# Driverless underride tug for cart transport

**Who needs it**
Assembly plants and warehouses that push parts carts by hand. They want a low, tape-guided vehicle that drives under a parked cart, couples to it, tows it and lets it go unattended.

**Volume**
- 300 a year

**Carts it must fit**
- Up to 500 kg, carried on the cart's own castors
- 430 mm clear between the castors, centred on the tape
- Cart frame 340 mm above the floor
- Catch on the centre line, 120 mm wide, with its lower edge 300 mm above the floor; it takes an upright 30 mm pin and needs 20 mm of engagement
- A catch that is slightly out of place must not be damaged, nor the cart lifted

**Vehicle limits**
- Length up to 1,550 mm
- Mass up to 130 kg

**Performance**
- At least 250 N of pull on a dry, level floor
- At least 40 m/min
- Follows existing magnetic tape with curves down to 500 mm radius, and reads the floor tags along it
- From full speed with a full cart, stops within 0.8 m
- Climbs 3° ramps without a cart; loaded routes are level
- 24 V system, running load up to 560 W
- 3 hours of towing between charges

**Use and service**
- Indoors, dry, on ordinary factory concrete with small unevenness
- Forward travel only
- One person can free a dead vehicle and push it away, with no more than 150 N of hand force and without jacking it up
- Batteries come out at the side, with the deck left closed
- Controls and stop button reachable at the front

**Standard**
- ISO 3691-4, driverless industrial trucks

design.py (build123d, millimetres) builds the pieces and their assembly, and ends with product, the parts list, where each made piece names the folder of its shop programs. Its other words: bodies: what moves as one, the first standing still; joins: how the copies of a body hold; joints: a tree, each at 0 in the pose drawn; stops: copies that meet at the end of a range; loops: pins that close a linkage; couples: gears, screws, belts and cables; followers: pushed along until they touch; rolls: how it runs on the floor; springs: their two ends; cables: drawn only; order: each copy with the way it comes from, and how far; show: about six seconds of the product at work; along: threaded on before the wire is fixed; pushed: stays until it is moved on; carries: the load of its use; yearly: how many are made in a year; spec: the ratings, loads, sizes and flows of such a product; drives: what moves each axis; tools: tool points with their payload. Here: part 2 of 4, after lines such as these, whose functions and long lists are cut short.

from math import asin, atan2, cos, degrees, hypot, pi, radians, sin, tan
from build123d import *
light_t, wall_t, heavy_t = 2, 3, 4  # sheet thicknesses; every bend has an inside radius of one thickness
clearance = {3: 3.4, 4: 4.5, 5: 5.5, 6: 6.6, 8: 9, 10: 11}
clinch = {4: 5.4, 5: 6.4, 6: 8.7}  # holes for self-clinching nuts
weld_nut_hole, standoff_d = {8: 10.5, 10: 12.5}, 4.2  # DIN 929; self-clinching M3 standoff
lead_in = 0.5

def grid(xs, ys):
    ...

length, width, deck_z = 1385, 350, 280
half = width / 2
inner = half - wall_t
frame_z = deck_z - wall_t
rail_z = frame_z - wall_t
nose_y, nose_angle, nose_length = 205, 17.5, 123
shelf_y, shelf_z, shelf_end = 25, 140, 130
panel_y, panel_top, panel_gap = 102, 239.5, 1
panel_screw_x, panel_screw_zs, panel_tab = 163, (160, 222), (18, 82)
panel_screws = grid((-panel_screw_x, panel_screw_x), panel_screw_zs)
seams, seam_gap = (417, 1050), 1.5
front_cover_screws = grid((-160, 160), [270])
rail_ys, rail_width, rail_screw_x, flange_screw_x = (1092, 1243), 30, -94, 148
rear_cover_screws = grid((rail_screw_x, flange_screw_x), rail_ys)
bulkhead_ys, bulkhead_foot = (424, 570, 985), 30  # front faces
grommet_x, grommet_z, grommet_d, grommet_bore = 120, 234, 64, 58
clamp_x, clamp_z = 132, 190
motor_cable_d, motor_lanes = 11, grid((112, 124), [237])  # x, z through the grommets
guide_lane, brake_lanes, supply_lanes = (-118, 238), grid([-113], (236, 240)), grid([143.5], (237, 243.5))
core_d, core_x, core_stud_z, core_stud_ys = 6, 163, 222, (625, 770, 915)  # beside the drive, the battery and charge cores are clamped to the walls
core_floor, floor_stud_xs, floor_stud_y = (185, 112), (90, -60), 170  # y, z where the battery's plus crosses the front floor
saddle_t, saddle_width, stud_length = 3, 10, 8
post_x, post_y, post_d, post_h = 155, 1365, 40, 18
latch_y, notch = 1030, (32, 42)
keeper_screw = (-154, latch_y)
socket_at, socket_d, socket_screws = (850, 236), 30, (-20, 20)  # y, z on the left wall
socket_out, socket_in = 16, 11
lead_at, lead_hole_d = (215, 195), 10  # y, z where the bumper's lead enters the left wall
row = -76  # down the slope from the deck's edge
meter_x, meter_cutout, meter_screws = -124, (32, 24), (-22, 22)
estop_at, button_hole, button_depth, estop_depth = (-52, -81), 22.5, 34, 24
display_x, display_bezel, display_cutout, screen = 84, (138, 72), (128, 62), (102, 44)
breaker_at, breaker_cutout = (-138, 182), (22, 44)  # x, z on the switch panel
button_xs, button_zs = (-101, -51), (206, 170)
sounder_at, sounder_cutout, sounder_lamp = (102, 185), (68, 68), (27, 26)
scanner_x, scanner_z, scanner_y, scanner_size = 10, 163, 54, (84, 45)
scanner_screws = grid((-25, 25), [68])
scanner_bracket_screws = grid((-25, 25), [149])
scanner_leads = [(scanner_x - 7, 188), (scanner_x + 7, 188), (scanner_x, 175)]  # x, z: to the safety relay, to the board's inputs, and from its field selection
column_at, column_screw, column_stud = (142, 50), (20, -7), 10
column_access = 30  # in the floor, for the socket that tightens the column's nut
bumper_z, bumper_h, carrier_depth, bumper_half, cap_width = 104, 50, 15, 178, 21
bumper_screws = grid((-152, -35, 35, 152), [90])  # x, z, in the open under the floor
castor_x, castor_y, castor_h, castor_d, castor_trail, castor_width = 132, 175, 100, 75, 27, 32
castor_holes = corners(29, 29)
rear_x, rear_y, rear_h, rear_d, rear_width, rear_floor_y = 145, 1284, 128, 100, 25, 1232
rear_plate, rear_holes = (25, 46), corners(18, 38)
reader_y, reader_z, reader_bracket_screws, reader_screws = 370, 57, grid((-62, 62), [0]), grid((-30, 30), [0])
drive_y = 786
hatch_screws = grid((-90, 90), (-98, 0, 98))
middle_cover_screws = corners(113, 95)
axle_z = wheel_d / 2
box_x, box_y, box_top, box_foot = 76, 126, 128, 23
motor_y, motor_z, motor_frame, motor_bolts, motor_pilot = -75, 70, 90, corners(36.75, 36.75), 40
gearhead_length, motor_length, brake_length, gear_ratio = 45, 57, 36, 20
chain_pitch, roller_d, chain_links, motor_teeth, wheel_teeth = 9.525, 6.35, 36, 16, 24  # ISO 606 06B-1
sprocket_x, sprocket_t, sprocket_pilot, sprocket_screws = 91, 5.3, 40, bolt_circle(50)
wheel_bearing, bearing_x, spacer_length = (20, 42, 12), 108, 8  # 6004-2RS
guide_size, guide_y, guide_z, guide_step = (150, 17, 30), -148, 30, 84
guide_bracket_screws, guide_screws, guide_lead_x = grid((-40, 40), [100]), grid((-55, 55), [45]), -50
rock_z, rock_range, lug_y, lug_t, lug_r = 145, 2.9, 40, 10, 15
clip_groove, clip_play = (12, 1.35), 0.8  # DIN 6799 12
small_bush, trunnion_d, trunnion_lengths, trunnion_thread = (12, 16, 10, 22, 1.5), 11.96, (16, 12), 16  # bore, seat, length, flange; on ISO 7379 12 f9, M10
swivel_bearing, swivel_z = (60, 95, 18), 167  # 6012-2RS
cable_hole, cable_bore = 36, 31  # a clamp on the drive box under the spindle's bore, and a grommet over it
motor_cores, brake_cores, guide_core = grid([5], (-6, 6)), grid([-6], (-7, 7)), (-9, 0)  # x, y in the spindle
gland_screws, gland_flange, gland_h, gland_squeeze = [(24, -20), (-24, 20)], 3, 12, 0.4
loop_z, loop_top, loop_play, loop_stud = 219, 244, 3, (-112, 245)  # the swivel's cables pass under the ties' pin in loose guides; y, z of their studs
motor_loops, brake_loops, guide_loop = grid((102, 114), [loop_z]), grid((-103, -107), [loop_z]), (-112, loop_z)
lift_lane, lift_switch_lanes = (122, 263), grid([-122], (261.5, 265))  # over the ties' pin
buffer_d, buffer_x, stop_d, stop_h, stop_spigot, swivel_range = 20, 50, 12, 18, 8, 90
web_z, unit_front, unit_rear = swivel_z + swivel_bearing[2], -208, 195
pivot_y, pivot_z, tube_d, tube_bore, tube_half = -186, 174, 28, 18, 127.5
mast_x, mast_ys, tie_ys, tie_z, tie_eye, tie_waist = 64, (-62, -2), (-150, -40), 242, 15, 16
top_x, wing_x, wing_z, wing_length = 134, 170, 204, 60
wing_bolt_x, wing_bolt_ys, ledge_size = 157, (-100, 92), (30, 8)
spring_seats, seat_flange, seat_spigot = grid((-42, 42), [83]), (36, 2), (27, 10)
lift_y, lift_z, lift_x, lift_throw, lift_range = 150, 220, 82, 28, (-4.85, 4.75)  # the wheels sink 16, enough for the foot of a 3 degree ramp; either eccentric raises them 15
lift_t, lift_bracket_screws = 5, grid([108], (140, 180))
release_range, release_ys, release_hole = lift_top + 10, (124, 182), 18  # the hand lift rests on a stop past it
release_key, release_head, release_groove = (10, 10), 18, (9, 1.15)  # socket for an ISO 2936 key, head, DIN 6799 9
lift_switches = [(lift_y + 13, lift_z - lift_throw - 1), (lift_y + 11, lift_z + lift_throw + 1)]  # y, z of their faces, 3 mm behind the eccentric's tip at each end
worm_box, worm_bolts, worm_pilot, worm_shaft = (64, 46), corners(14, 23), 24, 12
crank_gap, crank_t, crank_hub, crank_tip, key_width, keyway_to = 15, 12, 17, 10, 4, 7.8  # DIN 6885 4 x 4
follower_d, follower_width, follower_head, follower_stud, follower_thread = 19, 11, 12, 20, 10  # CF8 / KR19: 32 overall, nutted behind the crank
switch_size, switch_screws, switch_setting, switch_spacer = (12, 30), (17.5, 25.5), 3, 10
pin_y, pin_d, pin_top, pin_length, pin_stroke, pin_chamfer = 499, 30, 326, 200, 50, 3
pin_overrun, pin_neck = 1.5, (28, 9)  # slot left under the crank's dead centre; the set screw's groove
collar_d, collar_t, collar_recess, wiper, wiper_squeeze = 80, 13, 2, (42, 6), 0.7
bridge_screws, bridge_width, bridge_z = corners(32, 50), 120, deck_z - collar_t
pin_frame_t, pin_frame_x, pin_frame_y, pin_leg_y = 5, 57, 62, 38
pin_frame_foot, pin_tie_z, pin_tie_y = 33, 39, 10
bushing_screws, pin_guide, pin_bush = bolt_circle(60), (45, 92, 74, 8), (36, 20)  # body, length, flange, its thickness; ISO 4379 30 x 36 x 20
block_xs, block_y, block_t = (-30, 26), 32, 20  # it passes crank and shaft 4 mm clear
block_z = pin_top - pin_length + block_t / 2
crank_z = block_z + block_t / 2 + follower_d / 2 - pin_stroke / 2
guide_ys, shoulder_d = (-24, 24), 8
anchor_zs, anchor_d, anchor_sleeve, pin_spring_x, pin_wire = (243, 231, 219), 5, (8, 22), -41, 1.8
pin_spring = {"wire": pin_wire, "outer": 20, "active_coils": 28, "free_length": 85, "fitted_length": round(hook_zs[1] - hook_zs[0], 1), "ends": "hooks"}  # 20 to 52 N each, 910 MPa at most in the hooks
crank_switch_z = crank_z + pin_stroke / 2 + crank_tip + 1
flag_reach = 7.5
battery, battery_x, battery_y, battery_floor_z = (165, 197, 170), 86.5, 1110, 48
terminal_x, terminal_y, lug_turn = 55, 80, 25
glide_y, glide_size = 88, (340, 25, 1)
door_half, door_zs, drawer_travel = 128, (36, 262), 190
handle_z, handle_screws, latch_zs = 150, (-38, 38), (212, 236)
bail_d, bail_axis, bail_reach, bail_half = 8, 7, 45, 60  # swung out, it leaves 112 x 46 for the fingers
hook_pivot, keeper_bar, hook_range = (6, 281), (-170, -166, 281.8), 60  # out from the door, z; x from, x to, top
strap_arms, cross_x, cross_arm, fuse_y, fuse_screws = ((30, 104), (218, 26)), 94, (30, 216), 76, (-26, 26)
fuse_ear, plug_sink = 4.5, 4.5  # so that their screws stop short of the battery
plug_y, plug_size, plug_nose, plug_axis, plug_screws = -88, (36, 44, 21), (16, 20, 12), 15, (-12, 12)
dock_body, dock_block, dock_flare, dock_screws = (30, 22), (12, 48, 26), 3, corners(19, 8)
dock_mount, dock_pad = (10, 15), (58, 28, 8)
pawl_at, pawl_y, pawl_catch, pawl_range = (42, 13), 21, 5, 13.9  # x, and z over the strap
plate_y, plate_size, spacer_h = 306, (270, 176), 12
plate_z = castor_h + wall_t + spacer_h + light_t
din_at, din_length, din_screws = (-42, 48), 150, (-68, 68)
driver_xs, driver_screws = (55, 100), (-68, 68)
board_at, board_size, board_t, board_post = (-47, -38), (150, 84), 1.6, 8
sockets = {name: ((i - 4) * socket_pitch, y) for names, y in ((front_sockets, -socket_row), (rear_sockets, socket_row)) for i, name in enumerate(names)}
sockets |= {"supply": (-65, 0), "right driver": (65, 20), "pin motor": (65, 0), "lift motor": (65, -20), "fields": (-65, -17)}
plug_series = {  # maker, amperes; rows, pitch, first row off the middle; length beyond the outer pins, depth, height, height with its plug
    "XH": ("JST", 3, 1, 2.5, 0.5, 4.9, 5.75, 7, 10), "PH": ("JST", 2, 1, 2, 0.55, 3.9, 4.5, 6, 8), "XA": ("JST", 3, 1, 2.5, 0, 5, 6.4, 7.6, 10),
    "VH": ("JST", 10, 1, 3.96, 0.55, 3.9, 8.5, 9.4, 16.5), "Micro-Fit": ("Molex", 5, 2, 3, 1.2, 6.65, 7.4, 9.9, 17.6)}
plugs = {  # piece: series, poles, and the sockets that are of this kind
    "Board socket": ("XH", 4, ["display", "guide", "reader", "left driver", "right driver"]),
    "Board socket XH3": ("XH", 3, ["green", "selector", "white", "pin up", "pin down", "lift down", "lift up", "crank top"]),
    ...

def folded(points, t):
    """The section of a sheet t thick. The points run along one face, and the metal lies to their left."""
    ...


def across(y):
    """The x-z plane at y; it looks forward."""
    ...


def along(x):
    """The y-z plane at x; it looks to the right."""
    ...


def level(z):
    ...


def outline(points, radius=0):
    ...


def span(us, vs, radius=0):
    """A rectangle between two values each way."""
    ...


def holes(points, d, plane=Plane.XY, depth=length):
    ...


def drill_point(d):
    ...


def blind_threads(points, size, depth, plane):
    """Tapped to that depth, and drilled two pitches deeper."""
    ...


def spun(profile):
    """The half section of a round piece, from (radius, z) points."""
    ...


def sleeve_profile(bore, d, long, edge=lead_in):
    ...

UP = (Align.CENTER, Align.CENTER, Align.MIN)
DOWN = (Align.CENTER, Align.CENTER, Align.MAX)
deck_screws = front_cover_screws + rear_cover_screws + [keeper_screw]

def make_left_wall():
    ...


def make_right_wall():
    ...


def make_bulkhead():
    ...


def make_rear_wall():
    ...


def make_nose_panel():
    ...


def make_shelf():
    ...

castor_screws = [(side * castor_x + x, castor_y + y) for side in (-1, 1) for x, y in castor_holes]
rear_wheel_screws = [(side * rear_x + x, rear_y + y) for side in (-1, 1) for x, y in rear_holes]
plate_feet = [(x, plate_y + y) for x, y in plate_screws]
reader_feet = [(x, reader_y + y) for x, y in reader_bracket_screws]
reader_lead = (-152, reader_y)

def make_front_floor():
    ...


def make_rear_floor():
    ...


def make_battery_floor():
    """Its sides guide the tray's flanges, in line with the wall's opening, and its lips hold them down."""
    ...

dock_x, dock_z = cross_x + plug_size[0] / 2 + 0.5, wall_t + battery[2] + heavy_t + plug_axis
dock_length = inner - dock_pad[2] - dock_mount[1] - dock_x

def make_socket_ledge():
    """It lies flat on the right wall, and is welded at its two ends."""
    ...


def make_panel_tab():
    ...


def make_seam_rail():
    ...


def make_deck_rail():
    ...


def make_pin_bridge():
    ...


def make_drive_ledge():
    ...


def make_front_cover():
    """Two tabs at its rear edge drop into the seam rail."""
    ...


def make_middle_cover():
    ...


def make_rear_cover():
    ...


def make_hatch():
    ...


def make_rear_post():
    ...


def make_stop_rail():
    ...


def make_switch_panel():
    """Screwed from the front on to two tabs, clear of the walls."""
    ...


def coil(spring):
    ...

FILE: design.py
def crank_outline(throw):
    lean = asin((crank_hub - crank_tip) / throw)
    hub, tip = (crank_hub * sin(lean), crank_hub * cos(lean)), (throw + crank_tip * sin(lean), crank_tip * cos(lean))
    with BuildSketch() as face:
        with BuildLine():
            ThreePointArc(hub, (-crank_hub, 0), (hub[0], -hub[1]))
            Line((hub[0], -hub[1]), (tip[0], -tip[1]))
            ThreePointArc((tip[0], -tip[1]), (throw + crank_tip, 0), tip)
            Line(tip, hub)
        make_face()
    return face.sketch


def crank(throw):
    """Keyed to its shaft, with a set screw on the key. The follower's stud passes through a reamed hole."""
    with BuildPart() as arm:
        extrude(crank_outline(throw), crank_t, dir=(0, 0, 1))
        holes([(0, 0)], worm_shaft)
        holes([(throw, 0)], 8)
        extrude(span((-keyway_to, 0), (-key_width / 2, key_width / 2)), crank_t, mode=Mode.SUBTRACT)
        holes([(0, crank_t / 2)], 5, along(-crank_hub), crank_hub)
    return arm.part


def make_lift_eccentric():
    return crank(lift_throw)


def release_stop(angle, side):
    """(y, z) of a post that the hand lift's eccentric meets with that flank when it has turned so far from hanging down."""
    lean, reach = asin((crank_hub - crank_tip) / lift_throw), crank_tip + stop_d / 2
    post = Vector(side * reach * cos(lean), -lift_throw - reach * sin(lean)).rotate(Axis.Z, -angle)
    return lift_y + post.X, lift_z + post.Y


release_stops = [release_stop(0, 1), release_stop(release_range, -1)]
release_bore = ((-top_x, lift_y, lift_z), (1, 0, 0), top_x - lift_x + lift_t)  # start, way and length of the line through both bush seats


def make_release_bracket():
    """Welded under the top plate; the two bush seats are then reamed in one pass."""
    face, top = lift_t - lift_x, frame_z - heavy_t
    with BuildPart() as bracket:
        extrude(across(release_ys[0]) * folded([(face, lift_z - lift_throw - 14), (face, top), (face - 35, top)], lift_t), release_ys[1] - release_ys[0], dir=(0, 1, 0))
        holes([(lift_y, lift_z)], small_bush[1], Plane.YZ)
        holes(release_stops, stop_spigot, Plane.YZ)
    return bracket.part


release_r, release_end, release_neck = (worm_shaft - 0.04) / 2, crank_gap + crank_t, lift_x - top_x - small_bush[4] - 0.2
release_clip_z, release_foot = lift_x - top_x + small_bush[2] + 0.3, lift_x - wing_x
release_profile = [(0, release_end), (release_r - lead_in, release_end), (release_r, release_end - lead_in), (release_r, release_clip_z + release_groove[1]), (release_groove[0] / 2, release_clip_z + release_groove[1]),
                   (release_groove[0] / 2, release_clip_z), (release_r, release_clip_z), (release_r, release_neck), (release_head / 2, release_neck), (release_head / 2, release_foot), (0, release_foot)]
key_floor = keyway_to - key_width - 0.3


def make_release_shaft():
    """Its head reaches to 2 mm from the left wall. The short leg of a 10 mm key turns it half round with 100 N, and raises the drive wheels without power."""
    flats, deep = release_key
    with BuildPart() as shaft:
        revolve(spun(release_profile))
        extrude(level(release_foot) * hexagon(flats), deep, mode=Mode.SUBTRACT)
        revolve(spun([(0, release_foot), (flats / 2, release_foot), (flats / 2, release_foot + deep + 2), (0, release_foot + deep + 2 + drill_point(flats))]), mode=Mode.SUBTRACT)
        with BuildSketch(along(-key_floor)):
            SlotCenterPoint((0, release_end), (0, crank_gap), key_width)
        extrude(amount=-worm_shaft, mode=Mode.SUBTRACT)
    return shaft.part


# ================================================================ tow pin module
def make_pin_crank():
    return crank(pin_stroke / 2)


pin_motor_holes = [(y, crank_z + z) for y, z in worm_bolts]
pin_switch_zs = (block_z + flag_reach, block_z - pin_stroke - pin_overrun - flag_reach)
pin_switch_holes = [(0, z + way * s) for z, way in zip(pin_switch_zs, (1, -1)) for s in switch_screws]
anchor_holes = grid(guide_ys, anchor_zs)
crank_switch_holes = grid([0], [crank_switch_z + s for s in switch_screws])


def pin_leg(top, foot):
    """A leg of the pin's frame: it tapers under the shoulders, and ends in that half of its foot."""
    edge = [(pin_frame_y, top), (pin_frame_y, bridge_z - 30), (pin_leg_y, bridge_z - 68), *foot]
    return outline(edge + [(-y, z) for y, z in edge[::-1]])


def make_pin_frame():
    """An angle whose leg has the guide slots, the spring anchors and the switches."""
    leg, fold_z = along(-pin_frame_x), bridge_z - 3 * pin_frame_t
    with BuildPart() as frame:
        extrude(Plane.XZ * folded([(pin_frame_x + 3, bridge_z), (-pin_frame_x, bridge_z), (-pin_frame_x, fold_z)], pin_frame_t), pin_frame_y, both=True)
        extrude(leg * pin_leg(fold_z, [(pin_leg_y, block_z - pin_stroke - 14), (pin_tie_y, pin_frame_foot)]), pin_frame_t, dir=(1, 0, 0))
        with BuildSketch(leg):
            with Locations(*grid((0, *guide_ys), [block_z - (pin_stroke + pin_overrun) / 2])):
                SlotCenterToCenter(pin_stroke + pin_overrun, shoulder_d + 0.4, rotation=90)
        extrude(amount=pin_frame_t, mode=Mode.SUBTRACT)
        holes(anchor_holes, anchor_d, leg, pin_frame_t)
        holes(pin_switch_holes, 3, leg, pin_frame_t)
        extrude(leg * span((-12, 12), (crank_switch_z + 11, bridge_z - 24), 6), pin_frame_t, mode=Mode.SUBTRACT)  # lets a driver reach the crank's switch
        holes([(0, 0)], pin_d + 4)
        holes(bushing_screws, clearance[6])
        holes(bridge_screws, weld_nut_hole[8])
    return frame.part


def make_pin_motor_plate():
    """Welded to the pin frame at its top and by its folded foot, which ties the two legs together under the lowered block."""
    fold_z, reach = pin_tie_z + 4 * pin_frame_t, 2 * (pin_frame_x - pin_frame_t)
    with BuildPart() as plate:
        extrude(pin_leg(bridge_z - pin_frame_t, [(pin_leg_y, crank_z - 33), (pin_tie_y, fold_z)]), pin_frame_t, dir=(0, 0, 1))
        extrude(Plane.YZ * folded([(fold_z, pin_frame_t), (pin_tie_z, pin_frame_t), (pin_tie_z, -reach)], pin_frame_t), pin_tie_y, both=True)
        holes([(0, crank_z)], worm_pilot + 0.3)
        holes(pin_motor_holes, 5)
        holes(crank_switch_holes, 3)
    return plate.part


guide_r, guide_seat_r = pin_guide[0] / 2, pin_bush[0] / 2
guide_profile = [(guide_seat_r + lead_in, -pin_guide[1]), (guide_r - lead_in, -pin_guide[1]), (guide_r, lead_in - pin_guide[1]), (guide_r, -pin_guide[3]), (pin_guide[2] / 2, -pin_guide[3]),
                 (pin_guide[2] / 2, 0), (guide_seat_r + lead_in, 0), (guide_seat_r, -lead_in), (guide_seat_r, lead_in - pin_guide[1])]


def make_pin_guide():
    """A bronze bush is pressed flush into each end, 72 apart: the upper bears 750 N at rated pull, 1.3 MPa."""
    with BuildPart() as guide:
        revolve(spun(guide_profile))
        holes(bushing_screws, clearance[6])
    return guide.part


wiper_r, collar_bore = wiper[0] / 2, pin_d + 1
collar_profile = [(wiper_r + lead_in, 0), (collar_d / 2, 0), (collar_d / 2, collar_t - 1), (collar_d / 2 - 1, collar_t), (wiper_r + lead_in, collar_t), (wiper_r, collar_t - lead_in),
                  (wiper_r, collar_t - collar_recess), (collar_bore / 2, collar_t - collar_recess), (collar_bore / 2, wiper[1]), (wiper_r, wiper[1]), (wiper_r, lead_in)]
collar_thread = 8.5


def make_pin_collar():
    """The wiper is shut in under it, low enough to stay on the lowered pin."""
    with BuildPart() as collar:
        revolve(spun(collar_profile))
        blind_threads(bushing_screws, 6, collar_thread, Plane((0, 0, 0), (1, 0, 0), (0, 0, -1)))
    return collar.part


pin_r = (pin_d - 0.04) / 2  # f7
neck_zs = ((block_t - pin_neck[1]) / 2, (block_t + pin_neck[1]) / 2)
pin_profile = [(0, 0), (pin_r - 1, 0), (pin_r, 1), (pin_r, neck_zs[0]), (pin_neck[0] / 2, neck_zs[0]), (pin_neck[0] / 2, neck_zs[1]), (pin_r, neck_zs[1]),
               (pin_r, pin_length - pin_chamfer), (pin_r - pin_chamfer, pin_length), (0, pin_length)]


def make_tow_pin():
    with BuildPart() as pin:
        revolve(spun(pin_profile))
    return pin.part


block_thread = 13


def block_outline():
    return span(block_xs, (-block_y, block_y), 3)


def make_pin_block():
    with BuildPart() as block:
        extrude(block_outline(), block_t / 2, both=True)
        holes([(0, 0)], pin_d)
        holes([(0, 0)], 8, across(-block_y), block_y)
        holes([(0, 0)], 6, along(block_xs[0]), -block_xs[0])
        blind_threads([(y, 0) for y in guide_ys], 6, block_thread, Plane((block_xs[0], 0, 0), (0, 1, 0), (-1, 0, 0)))
    return block.part


def make_pin_spring():
    r = (pin_spring["outer"] - pin_wire) / 2
    with BuildPart() as spring:
        add(coil(pin_spring))
        holes(grid([0], (r - 0.05, pin_spring["fitted_length"] - r + 0.05)), 2 * r - pin_wire - 0.1, Plane.XZ)
    return spring.part


# ================================================================ standard parts
def hexagon(flats, rotation=0):
    with BuildSketch() as face:
        RegularPolygon(flats / 2, 6, major_radius=False, rotation=rotation)
    return face.sketch


def shank(d, long):
    tip = min(0.12 * d, 0.6)
    return [(0, -long), (d / 2 - tip, -long), (d / 2, tip - long)]


def socket_screw(profile, key, depth):
    with BuildPart() as screw:
        revolve(spun(profile))
        extrude(level(profile[-1][1]) * hexagon(key), -depth, mode=Mode.SUBTRACT)
    return screw.part


def make_cap_screw(d, long):  # ISO 4762
    r, key = {3: (2.75, 2.5), 4: (3.5, 3), 5: (4.25, 4), 6: (5, 5), 8: (6.5, 6)}[d]
    return socket_screw([*shank(d, long), (d / 2, 0), (r, 0), (r, 0.9 * d), (0.9 * r, d), (0, d)], key, 0.55 * d)


def make_button_screw(d, long):  # ISO 7380
    r, key = 0.95 * d, {3: 2, 4: 2.5, 5: 3, 6: 4}[d]
    return socket_screw([*shank(d, long), (d / 2, 0), (r, 0), (r, 0.08 * d), (0.86 * d, 0.22 * d), (0.39 * d, 0.55 * d), (0, 0.55 * d)], key, 0.35 * d)


def make_flush_screw(d, long):  # ISO 10642
    return socket_screw([*shank(d, long), (d / 2, -0.62 * d), (1.12 * d, 0), (0, 0)], {4: 2.5, 5: 3}[d], 0.44 * d)


def make_set_screw(d, long):  # ISO 4026
    return socket_screw([*shank(d, long), (d / 2, 0), (0, 0)], d / 2, 0.47 * d)


def make_shoulder_screw(d=shoulder_d, long=30):  # ISO 7379; its shoulder seats at z = 0
    size, thread, r, head, key = {6: (5, 9.5, 5, 4.5, 3), 8: (6, 11, 6.5, 5.5, 4), 12: (10, trunnion_thread, 9, 9, 6)}[round(d)]
    return socket_screw([*shank(size, thread), (size / 2, 0), (d / 2, 0), (d / 2, long), (r, long), (r, long + head), (0, long + head)], key, 0.55 * head)


def make_small_bush():
    """Its flange lies under z = 0."""
    bore, seat, long, flange, thick = small_bush
    r = (seat + 0.04) / 2
    with BuildPart() as bush:
        revolve(spun([(bore / 2, -thick), (flange / 2, -thick), (flange / 2, 0), (r, 0), (r, long - lead_in), (r - lead_in, long), (bore / 2, long)]))
    return bush.part


def make_pin_bush():
    with BuildPart() as bush:
        revolve(spun(sleeve_profile(pin_d, pin_bush[0] + 0.04, pin_bush[1])))
    return bush.part


def make_hex_bolt(d, long, flats, head):  # ISO 4017
    with BuildPart() as bolt:
        revolve(spun([*shank(d, long), (d / 2, 0), (0, 0)]))
        extrude(hexagon(flats), head)
    return bolt.part


def make_nut(d, flats, high):
    with BuildPart() as nut:
        extrude(hexagon(flats), high)
        Hole(d / 2)
    return nut.part


def make_lock_nut(d):  # ISO 7040
    flats, nut_h, high = {5: (8, 4.7, 6.2), 6: (10, 5.2, 7), 10: (16, 8.4, 11.4)}[d]
    with BuildPart() as nut:
        extrude(hexagon(flats), nut_h)
        revolve(spun([(0, nut_h), (0.47 * flats, nut_h), (0.4 * flats, high), (0, high)]))
        Hole(d / 2)
    return nut.part


def make_weld_nut(d):  # DIN 929
    flats, high = {8: (14, 6.5), 10: (17, 8)}[d]
    with BuildPart() as nut:
        extrude(hexagon(flats), high)
        Cylinder(weld_nut_hole[d] / 2 - 0.1, 1, align=DOWN)
        Hole(d / 2)
    return nut.part


def make_clinch_nut(d):
    body, high = {4: (7.9, 2), 5: (8.7, 2), 6: (11, 4)}[d]
    with BuildPart() as nut:
        Cylinder(body / 2, high, align=UP)
        Cylinder(clinch[d] / 2, 0.9, align=DOWN)
        Hole(d / 2)
    return nut.part


def make_ring(bore, d, high):
    with BuildPart() as ring:
        Cylinder(d / 2, high, align=UP)
        Hole(bore / 2)
    return ring.part


def make_bearing(size, inner_ring):
    """The inner ring, and the outer ring with balls and seals."""
    bore, d, wide = size
    return make_ring(bore, inner_ring, wide), make_ring(inner_ring + 0.6, d, wide)


def make_blind_grommet(hole, sheet):
    with BuildPart() as grommet:
        add(make_grommet(hole, hole - 6, sheet))
        Cylinder(hole / 2, 1, align=DOWN)
    return grommet.part


def make_circlip(bore, d, thick, gap):
    with BuildPart() as clip:
        Cylinder(d / 2, thick, align=UP)
        Hole(bore / 2)
        extrude(span((0, d), (-gap / 2, gap / 2)), thick, mode=Mode.SUBTRACT)
    return clip.part


def make_rod(d, long):
    with BuildPart() as rod:
        Cylinder(d / 2, long, align=DOWN)
    return rod.part


def make_key(wide, long):  # DIN 6885 B
    with BuildPart() as key:
        Box(wide, wide, long, align=(Align.MAX, Align.CENTER, Align.MIN))
    return key.part


def make_spacer(d, flats, high, stud):
    """A hexagon spacer with a stud below and a tapped hole above."""
    with BuildPart() as spacer:
        extrude(hexagon(flats), high)
        Cylinder(d / 2, stud, align=DOWN)
        holes([(0, 0)], d, level(high), high - 2)
    return spacer.part


def make_grommet(hole, bore, sheet):
    r, lip = hole / 2, hole / 2 + 1
    with BuildPart() as grommet:
        revolve(spun([(bore / 2, -2), (lip, -2), (lip, 0), (r, 0), (r, sheet), (r + 0.6, sheet), (r, sheet + 2), (bore / 2, sheet + 2)]))
    return grommet.part


# ================================================================ bought drive parts
def motor_square():
    return span((-motor_frame / 2, motor_frame / 2), (-motor_frame / 2, motor_frame / 2), 6)


def make_gearhead():
    with BuildPart() as case:
        extrude(motor_square(), -gearhead_length)
        Cylinder(motor_pilot / 2, heavy_t, align=UP)
        holes([(0, 0)], 15.06)
        holes([(0, 0)], 70.6, level(10 - gearhead_length), 10)
        holes(motor_bolts, 8, depth=14)
    return case.part


motor_key_z, motor_key_length = 9, 15


def make_gearhead_shaft():
    with BuildPart() as shaft:
        revolve(spun([(0, 26), (0, 17 - gearhead_length), (6.2, 17 - gearhead_length), (6.2, 3 - gearhead_length), (35, 3 - gearhead_length), (35, 19.7 - gearhead_length), (7.5, 19.7 - gearhead_length), (7.5, 25.5), (7, 26)]))
        extrude(level(motor_key_z) * span((4.5, 8), (-2.5, 2.5)), motor_key_length, mode=Mode.SUBTRACT)
    return shaft.part


def make_drive_motor():
    """The stator in its finned case, with the Hall sensors."""
    with BuildPart() as motor:
        extrude(motor_square(), -8)
        Cylinder(40, motor_length, align=DOWN)
        with PolarLocations(41, 24):
            Box(5, 3, motor_length, align=DOWN)
        holes([(0, 0)], 12.06)
        holes([(0, 0)], 45, level(-motor_length / 2), 20.3)
    return motor.part


def make_motor_rotor():
    middle = -motor_length / 2
    with BuildPart() as rotor:
        revolve(spun([(0, 16), (0, -motor_length - 20), (6, -motor_length - 20), (6, middle - 20), (22, middle - 20), (22, middle + 20), (6, middle + 20), (6, 16)]))
    return rotor.part


def make_motor_brake():
    with BuildPart() as brake:
        Cylinder(35, brake_length, align=DOWN)
        chamfer(brake.edges().sort_by(Axis.Z)[0], 3)
        holes([(0, 0)], 13, depth=22)
    return brake.part


def pitch_radius(teeth):
    return chain_pitch / 2 / sin(pi / teeth)


def chain_rollers():
    """(y, z) of each roller, from the top of the wheel's sprocket round the back and over the motor's; and the angle of the line through both sprockets' centres."""
    wheel, motor, big, small = Vector(0, axle_z), Vector(motor_y, motor_z), pitch_radius(wheel_teeth), pitch_radius(motor_teeth)
    line = atan2((wheel - motor).Y, (wheel - motor).X)
    ray = lambda angle: Vector(cos(angle), sin(angle))
    arcs = [(wheel, big, line, wheel_teeth, 6), (motor, small, line + pi, motor_teeth, 3)]
    wraps = [[centre + ray(middle - k * 2 * pi / teeth) * r for k in range(-n, n + 1)] for centre, r, middle, teeth, n in arcs]
    run = (chain_links - sum(map(len, wraps))) // 2
    rollers = []
    for wrap, following in zip(wraps, wraps[::-1]):
        rollers += wrap + [wrap[-1] + (following[0] - wrap[-1]) * (k / (run + 1)) for k in range(1, run + 1)]
    return rollers, degrees(line)


def sprocket_outline(teeth):
    r = pitch_radius(teeth)
    with BuildSketch() as face:
        Circle(r + 2)
        with PolarLocations(r, teeth, chain_rollers()[1]):
            Circle(roller_d / 2 + 0.03, mode=Mode.SUBTRACT)
            add(outline([(-0.8, -3.1), (3, -4.4), (3, 4.4), (-0.8, 3.1)]), mode=Mode.SUBTRACT)
    return face.sketch


def make_wheel_sprocket():
    with BuildPart() as sprocket:
        extrude(sprocket_outline(wheel_teeth), sprocket_t)
        holes([(0, 0)], sprocket_pilot)
        holes(sprocket_screws, clearance[5])
    return sprocket.part


def make_motor_sprocket():
    with BuildPart() as sprocket:
        extrude(sprocket_outline(motor_teeth), sprocket_t)
        Cylinder(16, 11, align=DOWN)
        holes([(0, 0)], 15)
        extrude(span((0, 9.8), (-2.5, 2.5)), 11, both=True, mode=Mode.SUBTRACT)
        holes([(0, -5.5)], 5, along(16), 16)
    return sprocket.part


def make_chain():
    rollers = chain_rollers()[0]
    gap, plate = 5.72 / 2, 1.3
    with BuildPart() as chain:
        with Locations(*rollers):
            Cylinder(roller_d / 2, 13.5)
        for first in (0, 1):  # inner links, then outer links
            with BuildSketch() as links:
                for a, b in list(zip(rollers, rollers[1:] + rollers[:1]))[first::2]:
                    SlotCenterPoint((a + b) / 2, b, 8.2)
            for side in (-1, 1):
                extrude(level(side * (gap + first * (plate + 0.1))) * links.sketch, plate, dir=(0, 0, side))
    return chain.part


def make_worm_gearmotor():
    """Its shaft leaves the face z = 0; the motor stands out along y."""
    side, deep = worm_box
    with BuildPart() as case:
        extrude(span((-side / 2, side / 2), (-side / 2, side / 2), 8), -deep)
        Cylinder(worm_pilot / 2, 3, align=UP)
        with BuildSketch(across(side / 2 - 4)):
            with Locations((-10, -deep / 2)):
                Circle(21.5)
        extrude(amount=-84)
        holes([(0, 0)], worm_shaft + 0.06, depth=30)
        holes([(0, 0)], 40.6, level(-deep / 2), 6.3)
        holes(worm_bolts, clearance[5])
        holes(worm_bolts, 9.5, level(-deep), 6)
    return case.part


def make_worm_shaft():
    r, end, middle = worm_shaft / 2, crank_gap + crank_t, -worm_box[1] / 2
    with BuildPart() as shaft:
        revolve(spun([(0, end), (0, middle - 6), (20, middle - 6), (20, middle + 6), (r, middle + 6), (r, end - lead_in), (r - lead_in, end)]))
        extrude(level(crank_gap) * span((-r, -key_floor), (-key_width / 2, key_width / 2)), crank_t, mode=Mode.SUBTRACT)
    return shaft.part


def make_follower_stud():
    with BuildPart() as stud:
        revolve(spun([*shank(8, follower_stud), (4, 0), (6.5, 0), (6.5, 0.6), (5, 0.6), (5, follower_head - 0.3), (6.5, follower_head - 0.3), (6.5, follower_head), (0, follower_head)]))
        extrude(level(follower_head) * hexagon(4), -3, mode=Mode.SUBTRACT)
    return stud.part


def make_limit_switch():
    """It senses at y = 0, and lies on z = 0; its slots set the gap."""
    side, long = switch_size
    with BuildPart() as switch:
        extrude(span((-side / 2, side / 2), (0, long), 1), side)
        with BuildSketch(), Locations(*grid([0], switch_screws)):
            SlotCenterToCenter(switch_setting, clearance[3], rotation=90)
        extrude(amount=side, mode=Mode.SUBTRACT)
    return switch.part


def bounds(cores, margin):
    """The two ranges that take in those cables, each given by two coordinates and its diameter."""
    return [(min(core[k] - core[2] / 2 for core in cores) - margin, max(core[k] + core[2] / 2 for core in cores) + margin) for k in (0, 1)]


def make_cable_clamp(x0, *bundles):
    """A screw-down tie holder on the face z = 0, with a tie drawn round each bundle; a bundle gives its cables' x, z and diameter."""
    with BuildPart() as clamp:
        extrude(span((-5, 5), (-6, 6), 2), 6)
        for lanes in bundles:
            cores = [(x - x0, z - clamp_z, d) for x, z, d in lanes]
            us, vs = bounds(cores, 1)
            with BuildSketch(level(2.5)):
                add(outline([(-1.5, 0), (1.5, 0), (sum(us) / 2 + 1.5, vs[0] + 1), (sum(us) / 2 - 1.5, vs[0] + 1)]))
                add(span(us, vs, 2))
            extrude(amount=3.5)
            for u, v, d in cores:
                holes([(u, v)], d)
        holes([(0, 0)], clearance[4])
    return clamp.part


def make_cable_saddle(tight, loose=()):
    """It sits on a weld stud at z = 0, and its cables run along y; each is given by x, z and diameter. It grips the tight ones, and lets the loose ones twist and slide."""
    boxes = [bounds(cores, margin) for cores, margin in ((tight, 1.5), (loose, loop_play + 2)) if cores]
    reach = [-6, 6, *[u for us, _ in boxes for u in us]]
    with BuildPart() as saddle:
        with BuildSketch(Plane.XZ):
            add(span((min(reach), max(reach)), (0, saddle_t)))
            for us, (_, top) in boxes:
                add(span(us, (0, top), 2))
            if loose:
                add(span(*bounds(loose, loop_play), loop_play + 1), mode=Mode.SUBTRACT)
        extrude(amount=saddle_width / 2, both=True)
        for u, v, d in tight:
            holes([(u, v)], d, Plane.XZ)
        holes([(0, 0)], clearance[4])
        holes([(0, 0)], 6, depth=1)
    return saddle.part


def make_weld_stud():  # ISO 13918 PT
    with BuildPart() as stud:
        revolve(spun([(0, 0), (2.75, 0), (2.75, 0.8), (2, 0.8), (2, stud_length), (0, stud_length)]))
    return stud.part


def gland_room():
    r = cable_bore / 2
    return spun([(0, 0), (r - 1.5, 0), (r - 1.5, 1), (r, 1), (r, gland_h - 1), (r - 1.5, gland_h - 1), (r - 1.5, gland_h), (0, gland_h)])


def make_swivel_clamp():
    """A split cable entry: its halves close round the insert, and the hole in the drive box keeps them shut."""
    with BuildPart() as clamp:
        with BuildSketch():
            Circle(cable_hole / 2 + 3)
            SlotCenterPoint((0, 0), gland_screws[0], 12)
        extrude(amount=gland_flange)
        Cylinder(cable_hole / 2 - 0.1, gland_h, align=UP)
        revolve(gland_room(), mode=Mode.SUBTRACT)
        holes(gland_screws, clearance[4])
    return clamp.part


def make_swivel_clamp_insert():
    """Slit rubber, tight on each of the five cables."""
    with BuildPart() as insert:
        revolve(gland_room())
        for cores, d in ((motor_cores, motor_cable_d), (brake_cores, 3), ([guide_core], 5)):
            holes(cores, d - gland_squeeze)
    return insert.part


def make_wiper():
    outer, lip = wiper_r + wiper_squeeze, pin_r - 0.3
    with BuildPart() as seal:
        revolve(spun([(pin_r + 2.5, 0), (wiper_r, 0), (outer, 1), (outer, wiper[1] - 1), (wiper_r, wiper[1]), (pin_r + 1, wiper[1]), (lip, wiper[1] - 1), (pin_r + 2.5, 2)]))
    return seal.part


def fork_legs(top, d, trail, wide):
    """Two legs from z = top down to the axle of a wheel of diameter d."""
    gap = wide / 2 + 1
    leg = outline([(-24, top), (trail - 12, d / 2 - 10), (trail + 12, d / 2 - 10), (max(trail + 12, 24), d / 2 + 12), (24, top)])
    for side in (-1, 1):
        extrude(along(side * gap) * leg, 3, dir=(side, 0, 0))
    with Locations((0, trail, d / 2)):
        Cylinder(5, 2 * gap + 10, rotation=(0, 90, 0))


def make_castor_plate():
    with BuildPart() as plate:
        extrude(level(castor_h) * span((-38, 38), (-38, 38), 6), -3)
        revolve(spun([(0, castor_h - 3), (0, castor_h - 19), (12, castor_h - 19), (12, castor_h - 16), (8, castor_h - 16), (8, castor_h - 8), (28, castor_h - 8), (28, castor_h - 3)]))
        holes(castor_holes, clearance[6])
    return plate.part


def make_castor_fork():
    with BuildPart() as fork:
        with Locations((0, 0, castor_h - 15.9)):
            Cylinder(32, 7.8, align=UP)
        holes([(0, 0)], 16.1)
        fork_legs(castor_h - 15, castor_d, castor_trail, castor_width)
    return fork.part


def make_rear_fork():
    with BuildPart() as fork:
        extrude(level(rear_h) * span(*[(-reach, reach) for reach in rear_plate], 5), -3)
        holes(rear_holes, clearance[6])
        fork_legs(rear_h - 3, rear_d, 0, rear_width)
    return fork.part

def make_support_wheel(d, wide):
    r, rim = d / 2, wide / 2
    with BuildPart() as wheel:
        with BuildSketch(Plane.XZ) as section:
            side = [(5.05, rim + 0.8), (12, rim + 0.8), (14, rim / 2), (r - 12, rim / 2), (r - 10, rim), (r, rim)]
            Polygon(*[(x, -z) for x, z in side], *side[::-1], align=None)
            fillet(section.vertices().group_by(Axis.X)[-1], 4)
        revolve()
    return wheel.part


# ================================================================ bought electrical parts; those on a panel look along z, with the panel's face at z = 0
def clipped_body(size, deep, sheet):
    """A housing behind a panel, with a sprung catch on two sides."""
    w, h = size
    extrude(span((-w / 2, w / 2), (-h / 2, h / 2), 1), -deep)
    for side in (-1, 1):
        extrude(Plane.XZ * outline([(side * w / 2, -sheet), (side * (w / 2 + 0.7), -sheet), (side * w / 2, -sheet - 6)]), 5, both=True)


def make_display():
    with BuildPart() as display:
        with BuildSketch():
            RectangleRounded(*display_bezel, 3)
        extrude(amount=6)
        chamfer(display.edges().group_by(Axis.Z)[-1], 1.5)
        with BuildSketch(level(6)):
            RectangleRounded(screen[0] + 8, screen[1] + 8, 2)
        extrude(amount=-2, mode=Mode.SUBTRACT)
        clipped_body(display_cutout, 22, wall_t)
    return display.part


def make_pane(size, thick, window=None):
    with BuildPart() as pane:
        with BuildSketch():
            RectangleRounded(*size, 2)
            if window:
                RectangleRounded(*window, 2, mode=Mode.SUBTRACT)
        extrude(amount=thick)
    return pane.part


meter_window, meter_depth = (28, 15), 16


def make_meter():
    with BuildPart() as meter:
        extrude(outline([(-29, 0), (-19, -15.5), (19, -15.5), (29, 0), (19, 15.5), (-19, 15.5)], 4), 3)
        extrude(span((-17, 17), (-11, 11), 3), 5)
        extrude(span((-meter_cutout[0] / 2, meter_cutout[0] / 2), (-meter_cutout[1] / 2 + 6, meter_cutout[1] / 2 - 6), 1), -meter_depth)
        for z, lip in ((3.5, 0), (4.5, 2)):  # the window lies behind a lip
            with BuildSketch(level(z)):
                RectangleRounded(meter_window[0] - lip, meter_window[1] - lip, 2)
            extrude(amount=1, mode=Mode.SUBTRACT)
        holes(grid(meter_screws, [0]), clearance[3])
    return meter.part


def make_button_body(depth):
    """One piece, with its contacts inside."""
    with BuildPart() as body:
        revolve(spun([(0, -depth), (10, -depth), (10, -14), (11, -14), (11, 0), (14.5, 0), (14.5, 7), (13, 9), (11.5, 9), (11.5, 5), (0, 5)]))
    return body.part


def make_button_cap(high):
    with BuildPart() as cap:
        Cylinder(11.5, high, align=UP)
        fillet(cap.edges().sort_by(Axis.Z)[-1], 2)
    return cap.part


def make_selector_knob():
    with BuildPart() as knob:
        Cylinder(11.5, 5, align=UP)
        with BuildSketch():
            SlotOverall(22, 7, rotation=100)
        extrude(amount=19)
        fillet(knob.edges().group_by(Axis.Z)[-1], 2)
    return knob.part


def make_mushroom():
    with BuildPart() as head:
        with BuildSketch(Plane.XZ) as section:
            Polygon((0, 0), (11.5, 0), (11.5, 6), (20, 7), (20, 15), (0, 17), align=None)
            fillet(section.vertices().group_by(Axis.X)[-1].sort_by(Axis.Y)[-1], 4)
        revolve()
    return head.part


def make_breaker():
    with BuildPart() as breaker:
        extrude(span((-13.5, 13.5), (-25, 25), 1.5), 3)
        extrude(Plane.YZ * outline([(-17, 3), (17, 3), (17, 5), (0, 6), (-17, 11)]), 8, both=True)
        clipped_body(breaker_cutout, 40, light_t)
    return breaker.part


def make_sounder():
    with BuildPart() as sounder:
        extrude(span((-38, 38), (-38, 38), 3), 5)
        with BuildSketch(level(5)):
            with Locations((0, 14)), GridLocations(0, 6, 1, 4):
                SlotOverall(44, 2.5)
        extrude(amount=-2, mode=Mode.SUBTRACT)
        holes([sounder_lamp], 5, level(5), 2)
        clipped_body(sounder_cutout, 28, light_t)
    return sounder.part


def make_sounder_lamp():
    with BuildPart() as lens:
        Cylinder(2.5, 3, align=UP)
        fillet(lens.edges().sort_by(Axis.Z)[-1], 0.9)
    return lens.part


def scanner_outline():
    """Flat in front, round behind."""
    r = scanner_size[0] / 2
    with BuildSketch() as face:
        with BuildLine():
            Polyline((-r, 12), (-r, 0), (r, 0), (r, 12))
            ThreePointArc((r, 12), (0, 46), (-r, 12))
        make_face()
        fillet(face.vertices().group_by(Axis.Y)[0], 3)
    return face.sketch


def make_scanner():
    with BuildPart() as scanner:
        extrude(scanner_outline(), scanner_size[1] - 4, dir=(0, 0, 1))
        extrude(Plane.XZ * span((-36, 36), (8, 34), 3), 1, both=True, mode=Mode.SUBTRACT)
        holes([(x, y - scanner_y) for x, y in scanner_screws], 4, depth=8)
    return scanner.part


def make_scanner_lid():
    with BuildPart() as lid:
        extrude(scanner_outline(), 4, dir=(0, 0, 1))
        chamfer(lid.edges().group_by(Axis.Z)[-1], 1)
    return lid.part


def make_signal_column():
    tiers = [p for z in (27, 55, 83) for p in ((12, z), (11.3, z + 1), (12, z + 2))]
    with BuildPart() as column:
        revolve(spun([(0, -column_stud), (6, -column_stud), (6, 0), (12, 0), *tiers, (12, 110), (10, 112), (0, 112)]))
        with BuildSketch():
            SlotCenterPoint(Vector(column_screw) / 2, column_screw, 10)
        extrude(amount=2)
        holes([column_screw], clearance[3])
    return column.part


def make_bumper():
    """A rubber switch strip on a tapped rail, with an end cap at each side."""
    back, lip, high = shelf_y - light_t, shelf_y - carrier_depth - 0.5, bumper_h / 2 - light_t - 0.2
    with BuildPart() as bumper:
        with BuildSketch(Plane.YZ) as section:
            add(span((2, back), (-high, high)))
            fillet(section.vertices().group_by(Axis.X)[-1], 2.2)
            fillet(section.vertices().group_by(Axis.X)[0], 7)
        extrude(amount=half, both=True)
        for x in (-bumper_half, bumper_half - cap_width):
            extrude(along(x) * span((0, lip), (-bumper_h / 2, bumper_h / 2), 4), cap_width)
        holes([(x, z - bumper_z) for x, z in bumper_screws], 5, across(back), 9)
    return bumper.part


def make_charge_socket():
    with BuildPart() as socket:
        with BuildSketch():
            SlotOverall(50, 22)
            Circle(19)
        extrude(amount=2)
        Cylinder(16, socket_out, align=UP)
        Cylinder(socket_d / 2, socket_in, align=DOWN)
        holes(grid(socket_screws, [0]), clearance[3])
    return socket.part


def make_handle():
    """The plate of a folding handle, with an eye at each end."""
    with BuildPart() as handle:
        extrude(span((-15, 15), (-bail_half - 2, bail_half + 2), 4), 2)
        for side in (-1, 1):
            with BuildSketch(across(side * (bail_half - 9.5))):
                add(span((-6.5, 6.5), (0, bail_axis)))
                with Locations((0, bail_axis)):
                    Circle(6.5)
            extrude(amount=3.5, both=True)
        holes([(0, bail_axis)], bail_d + 0.2, Plane.XZ)
        holes(grid([0], handle_screws), clearance[6])
    return handle.part


def make_bail():
    """Folded flat toward -x."""
    half_path = [(0, bail_half - 13), (0, bail_half), (-bail_reach, bail_half)]
    with BuildPart() as bail:
        with BuildLine(level(bail_axis)) as path:
            FilletPolyline(*half_path, *[(x, -y) for x, y in half_path[::-1]], radius=5.5)
        with BuildSketch(Plane(path.line @ 0, z_dir=path.line % 0)):
            Circle(bail_d / 2)
        sweep()
    return bail.part


def make_latch():
    """The base of a corner toggle latch; x is out from the door."""
    foot, top = latch_zs[0] - 8, hook_pivot[1] + 5
    with BuildPart() as latch:
        extrude(Plane.YZ * span((-13, 13), (foot, door_zs[1]), 3), 2)
        for y in (-13, 8.3):
            extrude(across(y) * outline([(0, foot), (5, foot), (11, latch_zs[1]), (11, top), (0, top)]), 4.7, dir=(0, 1, 0))
        extrude(Plane.XZ * span((9.5, 11), (latch_zs[1] + 6, hook_pivot[1] - 9)), 9, both=True)
        with Locations((hook_pivot[0], 0, hook_pivot[1])):
            Cylinder(2, 20, rotation=(90, 0, 0))
        holes(grid([0], latch_zs), clearance[4], Plane.YZ)
    return latch.part


def make_latch_hook():
    """It reaches over the deck's edge, and its lip drops 2.8 behind the keeper's bar."""
    lip, under = -half - light_t - keeper_bar[1] - 0.1, keeper_bar[2] + 0.1
    with BuildPart() as hook:
        with BuildSketch(Plane.XZ):
            add(outline([(hook_pivot[0], under), (hook_pivot[0], under + 2), (lip - 2, under + 2), (lip - 2, frame_z + 2), (lip, frame_z + 2), (lip, under)]))
            with Locations(hook_pivot):
                Circle(4)
                Circle(2.05, mode=Mode.SUBTRACT)
        extrude(amount=8, both=True)
    return hook.part


def make_latch_keeper():
    near, far = (x - keeper_screw[0] for x in keeper_bar[:2])
    with BuildPart() as keeper:
        extrude(span((near, 7), (-13, 13), 2), 1.5)
        extrude(span((near, far), (-11, 11)), keeper_bar[2] - frame_z)
        holes([(0, 0)], clearance[4])
    return keeper.part


def make_glide_strip():
    long, wide, thick = glide_size
    with BuildPart() as strip:
        extrude(Plane.XZ * outline([(-long / 2, -thick), (long / 2, -thick), (long / 2, 0), (8 - long / 2, 0), (-long / 2, 0.2 - thick)]), wide / 2, both=True)
    return strip.part


def make_terminal_boot():
    """It grips the terminal's post, and covers bolt and lug."""
    with BuildPart() as boot:
        with BuildSketch(level(-3)):
            Circle(12)
            add(span((0, 22), (-7, 7)))
        extrude(amount=14)
        with Locations((0, 0, -3)):
            Cylinder(8.7, 3, align=UP, mode=Mode.SUBTRACT)
        Cylinder(10.8, 9.5, align=UP, mode=Mode.SUBTRACT)
        extrude(level(-3) * span((0, 22), (-4.2, 4.2)), 11.5, mode=Mode.SUBTRACT)
    return boot.part


def make_battery():
    """Plus is the terminal at +y."""
    with BuildPart() as block:
        extrude(span((-battery[0] / 2, battery[0] / 2), (-battery[1] / 2, battery[1] / 2), 4), battery[2])
        with Locations(*[(terminal_x, y, battery[2]) for y in (-terminal_y, terminal_y)]):
            Cylinder(9, 3, align=UP)
        holes(grid([terminal_x], (-terminal_y, terminal_y)), 6, level(battery[2] + 3), 12)
    return block.part


def make_cable_lug():
    with BuildPart() as lug:
        extrude(span((-7, 10), (-6, 6), 3), 1.5)
        extrude(along(8) * span((-4, 4), (0, 8), 3), 10)
        holes([(0, 0)], clearance[6])
    return lug.part


def eared_case(size, ears, ear_t):
    """A case that stands on z = 0, with a screwed ear at each end along y."""
    w, long, high = size
    with BuildPart() as case:
        extrude(span((-w / 2, w / 2), (ears[0] - 6, ears[1] + 6), 3), ear_t)
        extrude(span((-w / 2, w / 2), (-long / 2, long / 2), 2), high)
        holes(grid([0], ears), clearance[4])
    return case.part


def make_fuse_holder():
    return eared_case((22, 40, 15), fuse_screws, fuse_ear)


driver_size = (30, 122, 88)


def make_motor_driver():
    with BuildPart() as driver:
        add(eared_case(driver_size, driver_screws, 4))
        with Locations((driver_size[0] / 2, 0, driver_size[2] / 2)), GridLocations(0, 10, 1, 12):
            Box(10, 2, driver_size[2])
    return driver.part


def make_battery_plug():
    """The drawer's half of a self-mating connector; its nose points along x."""
    (long, wide, high), (reach, nose_w, nose_h) = plug_size, plug_nose
    with BuildPart() as plug:
        Box(long, wide, high, align=UP)
        extrude(along(long / 2) * span((-nose_w / 2, nose_w / 2), (plug_axis - nose_h / 2, plug_axis + nose_h / 2)), reach)
        chamfer(plug.edges().group_by(Axis.X)[-1], 2)
        holes(grid([0], plug_screws), clearance[4])
        holes(grid([0], plug_screws), 8, level(high), plug_sink)
    return plug.part


def make_battery_socket():
    """Its terminal block stands on z = 0, and its flared mouth looks along z."""
    (thick, *block), (reach, nose_w, nose_h) = dock_block, plug_nose
    with BuildPart() as socket:
        Box(*block, thick, align=UP)
        Box(*dock_body, dock_length, align=UP)
        with BuildSketch(level(dock_length)):
            Rectangle(nose_w + 1, nose_h + 1)
        extrude(amount=-reach, mode=Mode.SUBTRACT)
        chamfer(socket.faces().sort_by(Axis.Z)[-1].inner_wires()[0].edges(), dock_flare)
        holes(dock_screws, clearance[4])
    return socket.part


def make_socket_mount():
    """A rubber bobbin with a stud below and a tapped plate above."""
    d, high = dock_mount
    with BuildPart() as mount:
        Cylinder(d / 2, high, align=UP)
        Cylinder(2, 6, align=DOWN)
        holes([(0, 0)], 4, level(high), 5)
    return mount.part


def make_din_rail():  # EN 60715 TH 35-7.5
    side = [(12.5, 1), (12.5, 7.5), (17.5, 7.5), (17.5, 6.5), (13.5, 6.5), (13.5, 0)]
    with BuildPart() as rail:
        extrude(Plane.YZ * outline(side + [(-y, z) for y, z in side[::-1]]), din_length / 2, both=True)
        holes(grid(din_screws, [0]), clearance[4])
    return rail.part


def make_rail_device(wide, long, high):
    """A stepped case whose two catches hook under the rail's lips."""
    side = [(17.5, 7.5), (17.5, 6.5), (16.9, 6.5), (17.5, 4), (long / 2, 4), (long / 2, 0.7 * high), (0.3 * long, 0.7 * high), (0.3 * long, high)]
    with BuildPart() as device:
        extrude(Plane.YZ * outline(side + [(-y, z) for y, z in side[::-1]]), wide / 2, both=True)
    return device.part


def make_board_socket(series, poles):
    """A keyed socket with its plug."""
    _, _, rows, step, _, beyond, deep, high, mated = plug_series[series]
    long, shroud = (poles // rows - 1) * step + beyond, 0.7
    with BuildPart() as socket:
        Box(long, deep, high, align=UP)
        Box(long - 2 * shroud, deep - 2 * shroud, mated, align=UP)
    return socket.part


def make_guide_sensor():
    long, deep, high = guide_size
    with BuildPart() as sensor:
        extrude(span((-long / 2, long / 2), (0, deep), 3), high)
        with Locations((guide_lead_x, deep / 2, high)):
            Cylinder(6, 10, align=UP)
        holes([(x, z - guide_z) for x, z in guide_screws], 4, Plane.XZ, 8)
    return sensor.part


def make_tag_reader():
    with BuildPart() as reader:
        extrude(span((-40, 40), (-40, 40), 8), -22)
        holes(reader_screws, clearance[4])
        holes(reader_screws, 8, level(-22), 6)
    return reader.part


# ================================================================ where things lie
X, Y, Z = (1, 0, 0), (0, 1, 0), (0, 0, 1)
LEFT, FRONT, BELOW = (-1, 0, 0), (0, -1, 0), (0, 0, -1)


def facing(point, way, x_dir=None):
    """A place whose z points that way."""
    return Location(Plane(origin=point, x_dir=x_dir, z_dir=way))


def from_above(points, z, y0=0, x0=0):
    return [Pos(x0 + x, y0 + y, z) for x, y in points]


def from_below(points, z, y0=0):
    return [facing((x, y0 + y, z), BELOW) for x, y in points]


def on(places, points, z=0):
    """Those points on each of the places."""
    return [place * Pos(x, y, z) for place in places for x, y in points]


unit = Pos(0, drive_y, 0)
module = Pos(0, pin_y, 0)
drawer = Pos(0, battery_y, battery_floor_z)
plate = Pos(0, plate_y, plate_z)
board = plate * Pos(*board_at, board_post)
nose = Pos(0, nose_y, deck_z) * Rot(nose_angle, 0, 0)
panel = across(panel_y).location
left_wall = facing((-half, 0, 0), LEFT, FRONT)
door = along(-half - light_t).location * Pos(battery_y, 0, 0)
sides = [unit * along(0).location, unit * Rot(0, 0, 180) * along(0).location]  # right, then left: z points outward, and the motor lies toward -x
wheels = on(sides, [(0, axle_z)])
gearheads = on(sides, [(motor_y, motor_z)], box_x - heavy_t)
pin_motor = module * facing((pin_frame_x, 0, crank_z), LEFT, FRONT)
lift_motor = unit * facing((lift_x, lift_y, lift_z), LEFT, BELOW)
pin_shaft, lift_shaft = pin_motor * Rot(0, 0, 90), lift_motor  # the pin's crank stands at the top, both eccentrics at the bottom
release_shaft = unit * facing((-lift_x, lift_y, lift_z), X, BELOW)
crank_shafts = [pin_shaft, lift_shaft, release_shaft]
follower_places = [shaft * Pos(throw, 0, crank_gap + crank_t) for shaft, throw in zip(crank_shafts, (pin_stroke / 2, lift_throw, lift_throw))]
switch_places = [*[module * facing((-pin_frame_x, 0, z), LEFT, (0, -way, 0)) for z, way in zip(pin_switch_zs, (1, -1))],
                 *[unit * facing((lift_x - lift_t - switch_spacer, y, z), LEFT, Z) for y, z in lift_switches],
                 module * facing((pin_frame_x - pin_frame_t - switch_spacer, 0, crank_switch_z), LEFT, FRONT)]  # pin up, pin down, lift down, lift up, crank top
pin_guide_top = module * Pos(0, 0, bridge_z - pin_frame_t)
castors = from_above(grid((-castor_x, castor_x), [castor_y]), 0)
rear_forks = from_above(grid((-rear_x, rear_x), [rear_y]), 0)
batteries = [drawer * Pos(-battery_x, 0, wall_t), drawer * Pos(battery_x, 0, wall_t) * Rot(0, 0, 180)]
terminals = [Pos(place.position) * Rot(0, 0, turn) for place, turn in zip(on(batteries, grid([terminal_x], (terminal_y, -terminal_y)), battery[2] + 3), (lug_turn, -lug_turn, 0, 0))]
strap = drawer * Pos(0, 0, wall_t + battery[2])
handles = [facing((-half - light_t, battery_y, handle_z), LEFT, Z), strap * Pos(0, 0, heavy_t)]  # to pull the drawer, and to lift it
latch = Pos(-half - light_t, latch_y, 0) * Rot(0, 0, 180)
pawl = strap * facing((pawl_at[0], pawl_y, heavy_t + pawl_at[1]), FRONT, X)
fuse = strap * Pos(cross_x, fuse_y, heavy_t)
buttons = on([panel], grid(button_xs, button_zs))  # red, green, selector, white
estop = nose * Pos(*estop_at, 0)
display = nose * Pos(display_x, row, 0)
meter = nose * Pos(meter_x, row, 0)
scanner = Pos(scanner_x, scanner_y, scanner_z)
charge_socket = left_wall * Pos(-socket_at[0], socket_at[1], 0)
battery_plug = strap * Pos(cross_x, plug_y, heavy_t)
dock = drawer * facing((inner, plug_y, dock_z), LEFT, Y)
battery_socket = dock * Pos(0, 0, dock_pad[2] + dock_mount[1])
din_rail = plate * Pos(*din_at, 0)
pivot, tie_pivot, trunnion, tie_end = on([unit * along(0).location], [(pivot_y, pivot_z), (tie_ys[0], tie_z), (0, pivot_z), (tie_ys[1], tie_z)])
rocker = unit * across(0).location * Pos(0, rock_z, 0)
clamps = on([across(bulkhead_ys[0]).location], grid((-clamp_x, clamp_x), [clamp_z]))
wall_studs = [facing((side * inner, y, core_stud_z), (-side, 0, 0), Z) for side, ys in ((1, core_stud_ys), (-1, core_stud_ys[:2])) for y in ys]  # three on the right, two on the left
floor_studs = [facing((x, floor_stud_y, castor_h + wall_t), Z, Y) for x in floor_stud_xs]
loop_studs = [unit * facing((side * (top_x - heavy_t), *loop_stud), (-side, 0, 0), Z) for side in (1, -1)]
studs = wall_studs + floor_studs + loop_studs
gland = unit * Pos(0, 0, box_top - heavy_t - gland_flange)
ends = [Location(), Rot(0, 180, 0)]
seats = [*from_above(spring_seats, web_z + heavy_t, drive_y), *from_below(spring_seats, frame_z - heavy_t, drive_y)]
relay_size, logic_fuse_size, terminals_size, contactor_size = (22.5, 76, 110), (6.2, 76, 72), (40, 52, 48), (36, 76, 86)

if __name__ == "__main__":
    cap, button, flush = make_cap_screw, make_button_screw, make_flush_screw
    wheel_inner, wheel_outer = make_bearing(wheel_bearing, 27)
    swivel_inner, swivel_outer = make_bearing(swivel_bearing, 72)
    bearing_xs = (bearing_x, bearing_x + wheel_bearing[2] + spacer_length)
    worm_case, worm_output = make_worm_gearmotor(), make_worm_shaft()
    body, e_clip, bush = make_button_body(button_depth), make_circlip(clip_groove[0], 23, 1.3, 10.2), make_small_bush()

    def each(places, piece, z=0):
        return [place * Pos(0, 0, z) * piece for place in places]

    def both(place, z):
        """That far out along each end of an axis."""
        return [place * end * Pos(0, 0, z) for end in ends]

    def sized(lanes, d):
        return [(*lane, d) for lane in lanes]

    def in_guide(lanes, d):
        """Those lanes as seen from a loop guide's stud."""
        return [(z - loop_stud[1], top_x - heavy_t - abs(x), d) for x, z in lanes]

    def board_sockets(piece):
        series, poles, names = plugs[piece]
        return each(on([board], [sockets[name] for name in names], board_t), make_board_socket(series, poles))

    assembly = Compound(children=[
        Location() * make_left_wall(),  # Left wall-1
        Location() * make_right_wall(),  # Right wall-1
        *each([across(y + heavy_t).location for y in bulkhead_ys], make_bulkhead()),  # Bulkhead
        across(length).location * make_rear_wall(),  # Rear wall-1
        nose * make_nose_panel(),  # Nose panel-1
        Location() * make_shelf(),  # Shelf-1
        Pos(0, 0, castor_h) * make_front_floor(),  # Front floor-1
        Pos(0, 0, rear_h) * make_rear_floor(),  # Rear floor-1
        drawer * make_battery_floor(),  # Battery floor-1
        *each(on([drawer], grid([0], (-glide_y, glide_y))), make_glide_strip()),  # Glide strip
        dock * make_socket_ledge(),  # Socket ledge-1
        *each(on([across(panel_y + light_t).location], grid((-panel_screw_x, panel_screw_x), [0])), make_panel_tab()),  # Panel tab
        Pos(0, seams[0], rail_z) * make_seam_rail(),  # Seam rail-1
        *each(from_above(grid([0], rail_ys), rail_z), make_deck_rail()),  # Deck rail
        module * Pos(0, 0, bridge_z) * make_pin_bridge(),  # Pin bridge-1
        *each(from_above(grid((-wing_bolt_x, wing_bolt_x), wing_bolt_ys), wing_z, drive_y), make_drive_ledge()),  # Drive ledge
        *each(from_below(grid((-post_x, post_x), [post_y]), rail_z), make_weld_nut(10)),  # Weld nut
        *each(from_below(deck_screws, rail_z), make_clinch_nut(4)),  # Deck nut
        *each(from_above(castor_screws, castor_h + wall_t) + from_above(rear_wheel_screws, rear_h + wall_t), make_clinch_nut(6)),  # Castor nut
        *each(from_below(plate_feet, castor_h) + from_above(reader_feet, castor_h + wall_t), make_clinch_nut(5)),  # Floor nut
        *each([across(y + heavy_t).location * Pos(x, grommet_z, 0) for y in bulkhead_ys for x in (-grommet_x, grommet_x)], make_grommet(grommet_d, grommet_bore, heavy_t)),  # Bulkhead grommet
        *each([along(-half).location * Pos(*lead_at, 0), facing((*reader_lead, castor_h), Z)], make_grommet(lead_hole_d, 7, wall_t)),  # Small grommet
        Pos(*column_at, castor_h) * make_blind_grommet(column_access, wall_t),  # Floor plug-1
        clamps[0] * make_cable_clamp(-clamp_x, [(*guide_lane, 5), *sized(brake_lanes, 3)], [(-x, z, core_d) for x, z in supply_lanes]),  # Guide cable clamp-1
        clamps[1] * make_cable_clamp(clamp_x, sized(motor_lanes, motor_cable_d), sized(supply_lanes, core_d)),  # Motor cable clamp-1
        *each(clamps, cap(4, 10), 6),  # Clamp screw
        *each(studs, make_weld_stud()),  # Weld stud
        *each(wall_studs, make_cable_saddle([(z - core_stud_z, inner - core_x, core_d) for _, z in supply_lanes])),  # Wall saddle
        *each(floor_studs, make_cable_saddle([(core_floor[0] - floor_stud_y, core_floor[1] - castor_h - wall_t, core_d)])),  # Floor saddle
        loop_studs[0] * make_cable_saddle(in_guide([lift_lane], 5), in_guide(motor_loops, motor_cable_d)),  # Right loop guide-1
        loop_studs[1] * make_cable_saddle(in_guide(lift_switch_lanes, 3), in_guide([guide_loop], 5) + in_guide(brake_loops, 3)),  # Left loop guide-1
        *each(studs, make_nut(4, 7, 3.2), saddle_t),  # Saddle nut

        Pos(0, 0, frame_z) * make_front_cover(),  # Front cover-1
        Pos(0, 0, frame_z) * make_middle_cover(),  # Middle cover-1
        Pos(0, 0, frame_z) * make_rear_cover(),  # Rear cover-1
        unit * Pos(0, 0, frame_z) * make_hatch(),  # Hatch-1
        *each(from_above(front_cover_screws + rear_cover_screws, deck_z) + from_above(middle_cover_screws + hatch_screws, deck_z, drive_y), flush(4, 8)),  # Cover screw
        *each([Pos(-post_x, post_y, deck_z), Pos(post_x, post_y, deck_z) * Rot(0, 0, 180)], make_rear_post()),  # Rear post
        facing((0, post_y, deck_z + post_h / 2), X) * make_stop_rail(),  # Stop rail-1
        *each(from_above(grid((-post_x, post_x), [post_y]), deck_z + post_h), make_ring(10.5, 20, 2)),  # Post washer
        *each(from_above(grid((-post_x, post_x), [post_y]), deck_z + post_h + 2), make_hex_bolt(10, 35, 16, 6.4)),  # Post bolt

        display * make_display(),  # Display-1
        display * Pos(0, 0, 4) * make_pane((screen[0] + 8, screen[1] + 8), 1, screen),  # Display mask-1
        display * Pos(0, 0, 4) * make_pane(screen, 1),  # Display screen-1
        meter * make_meter(),  # Battery meter-1
        meter * Pos(0, 0, 3.5) * make_pane(meter_window, 1),  # Meter window-1
        *each(on([meter], grid(meter_screws, [0]), 3), button(3, 8)),  # Meter screw
        estop * make_ring(button_hole, 60, 1),  # Stop ring-1
        estop * Pos(0, 0, 1) * make_button_body(estop_depth),  # Emergency stop-1
        estop * Pos(0, 0, 6) * make_mushroom(),  # Stop mushroom-1
        *each([estop * Pos(0, 0, -wall_t - 4), *on(buttons, [(0, 0)], -light_t - 4)], make_nut(22, 26, 4)),  # Button nut
        Location() * make_switch_panel(),  # Switch panel-1
        *each(on([panel], panel_screws), button(4, 8)),  # Panel screw
        *each([facing((scanner_x + x, panel_y + light_t, z), Y) for x, z in scanner_bracket_screws], make_clinch_nut(4)),  # Scanner nut
        *each(on([panel], scanner_leads, -light_t), make_grommet(lead_hole_d, 7, light_t)),  # Scanner grommet
        panel * Pos(*breaker_at, 0) * make_breaker(),  # Main breaker-1
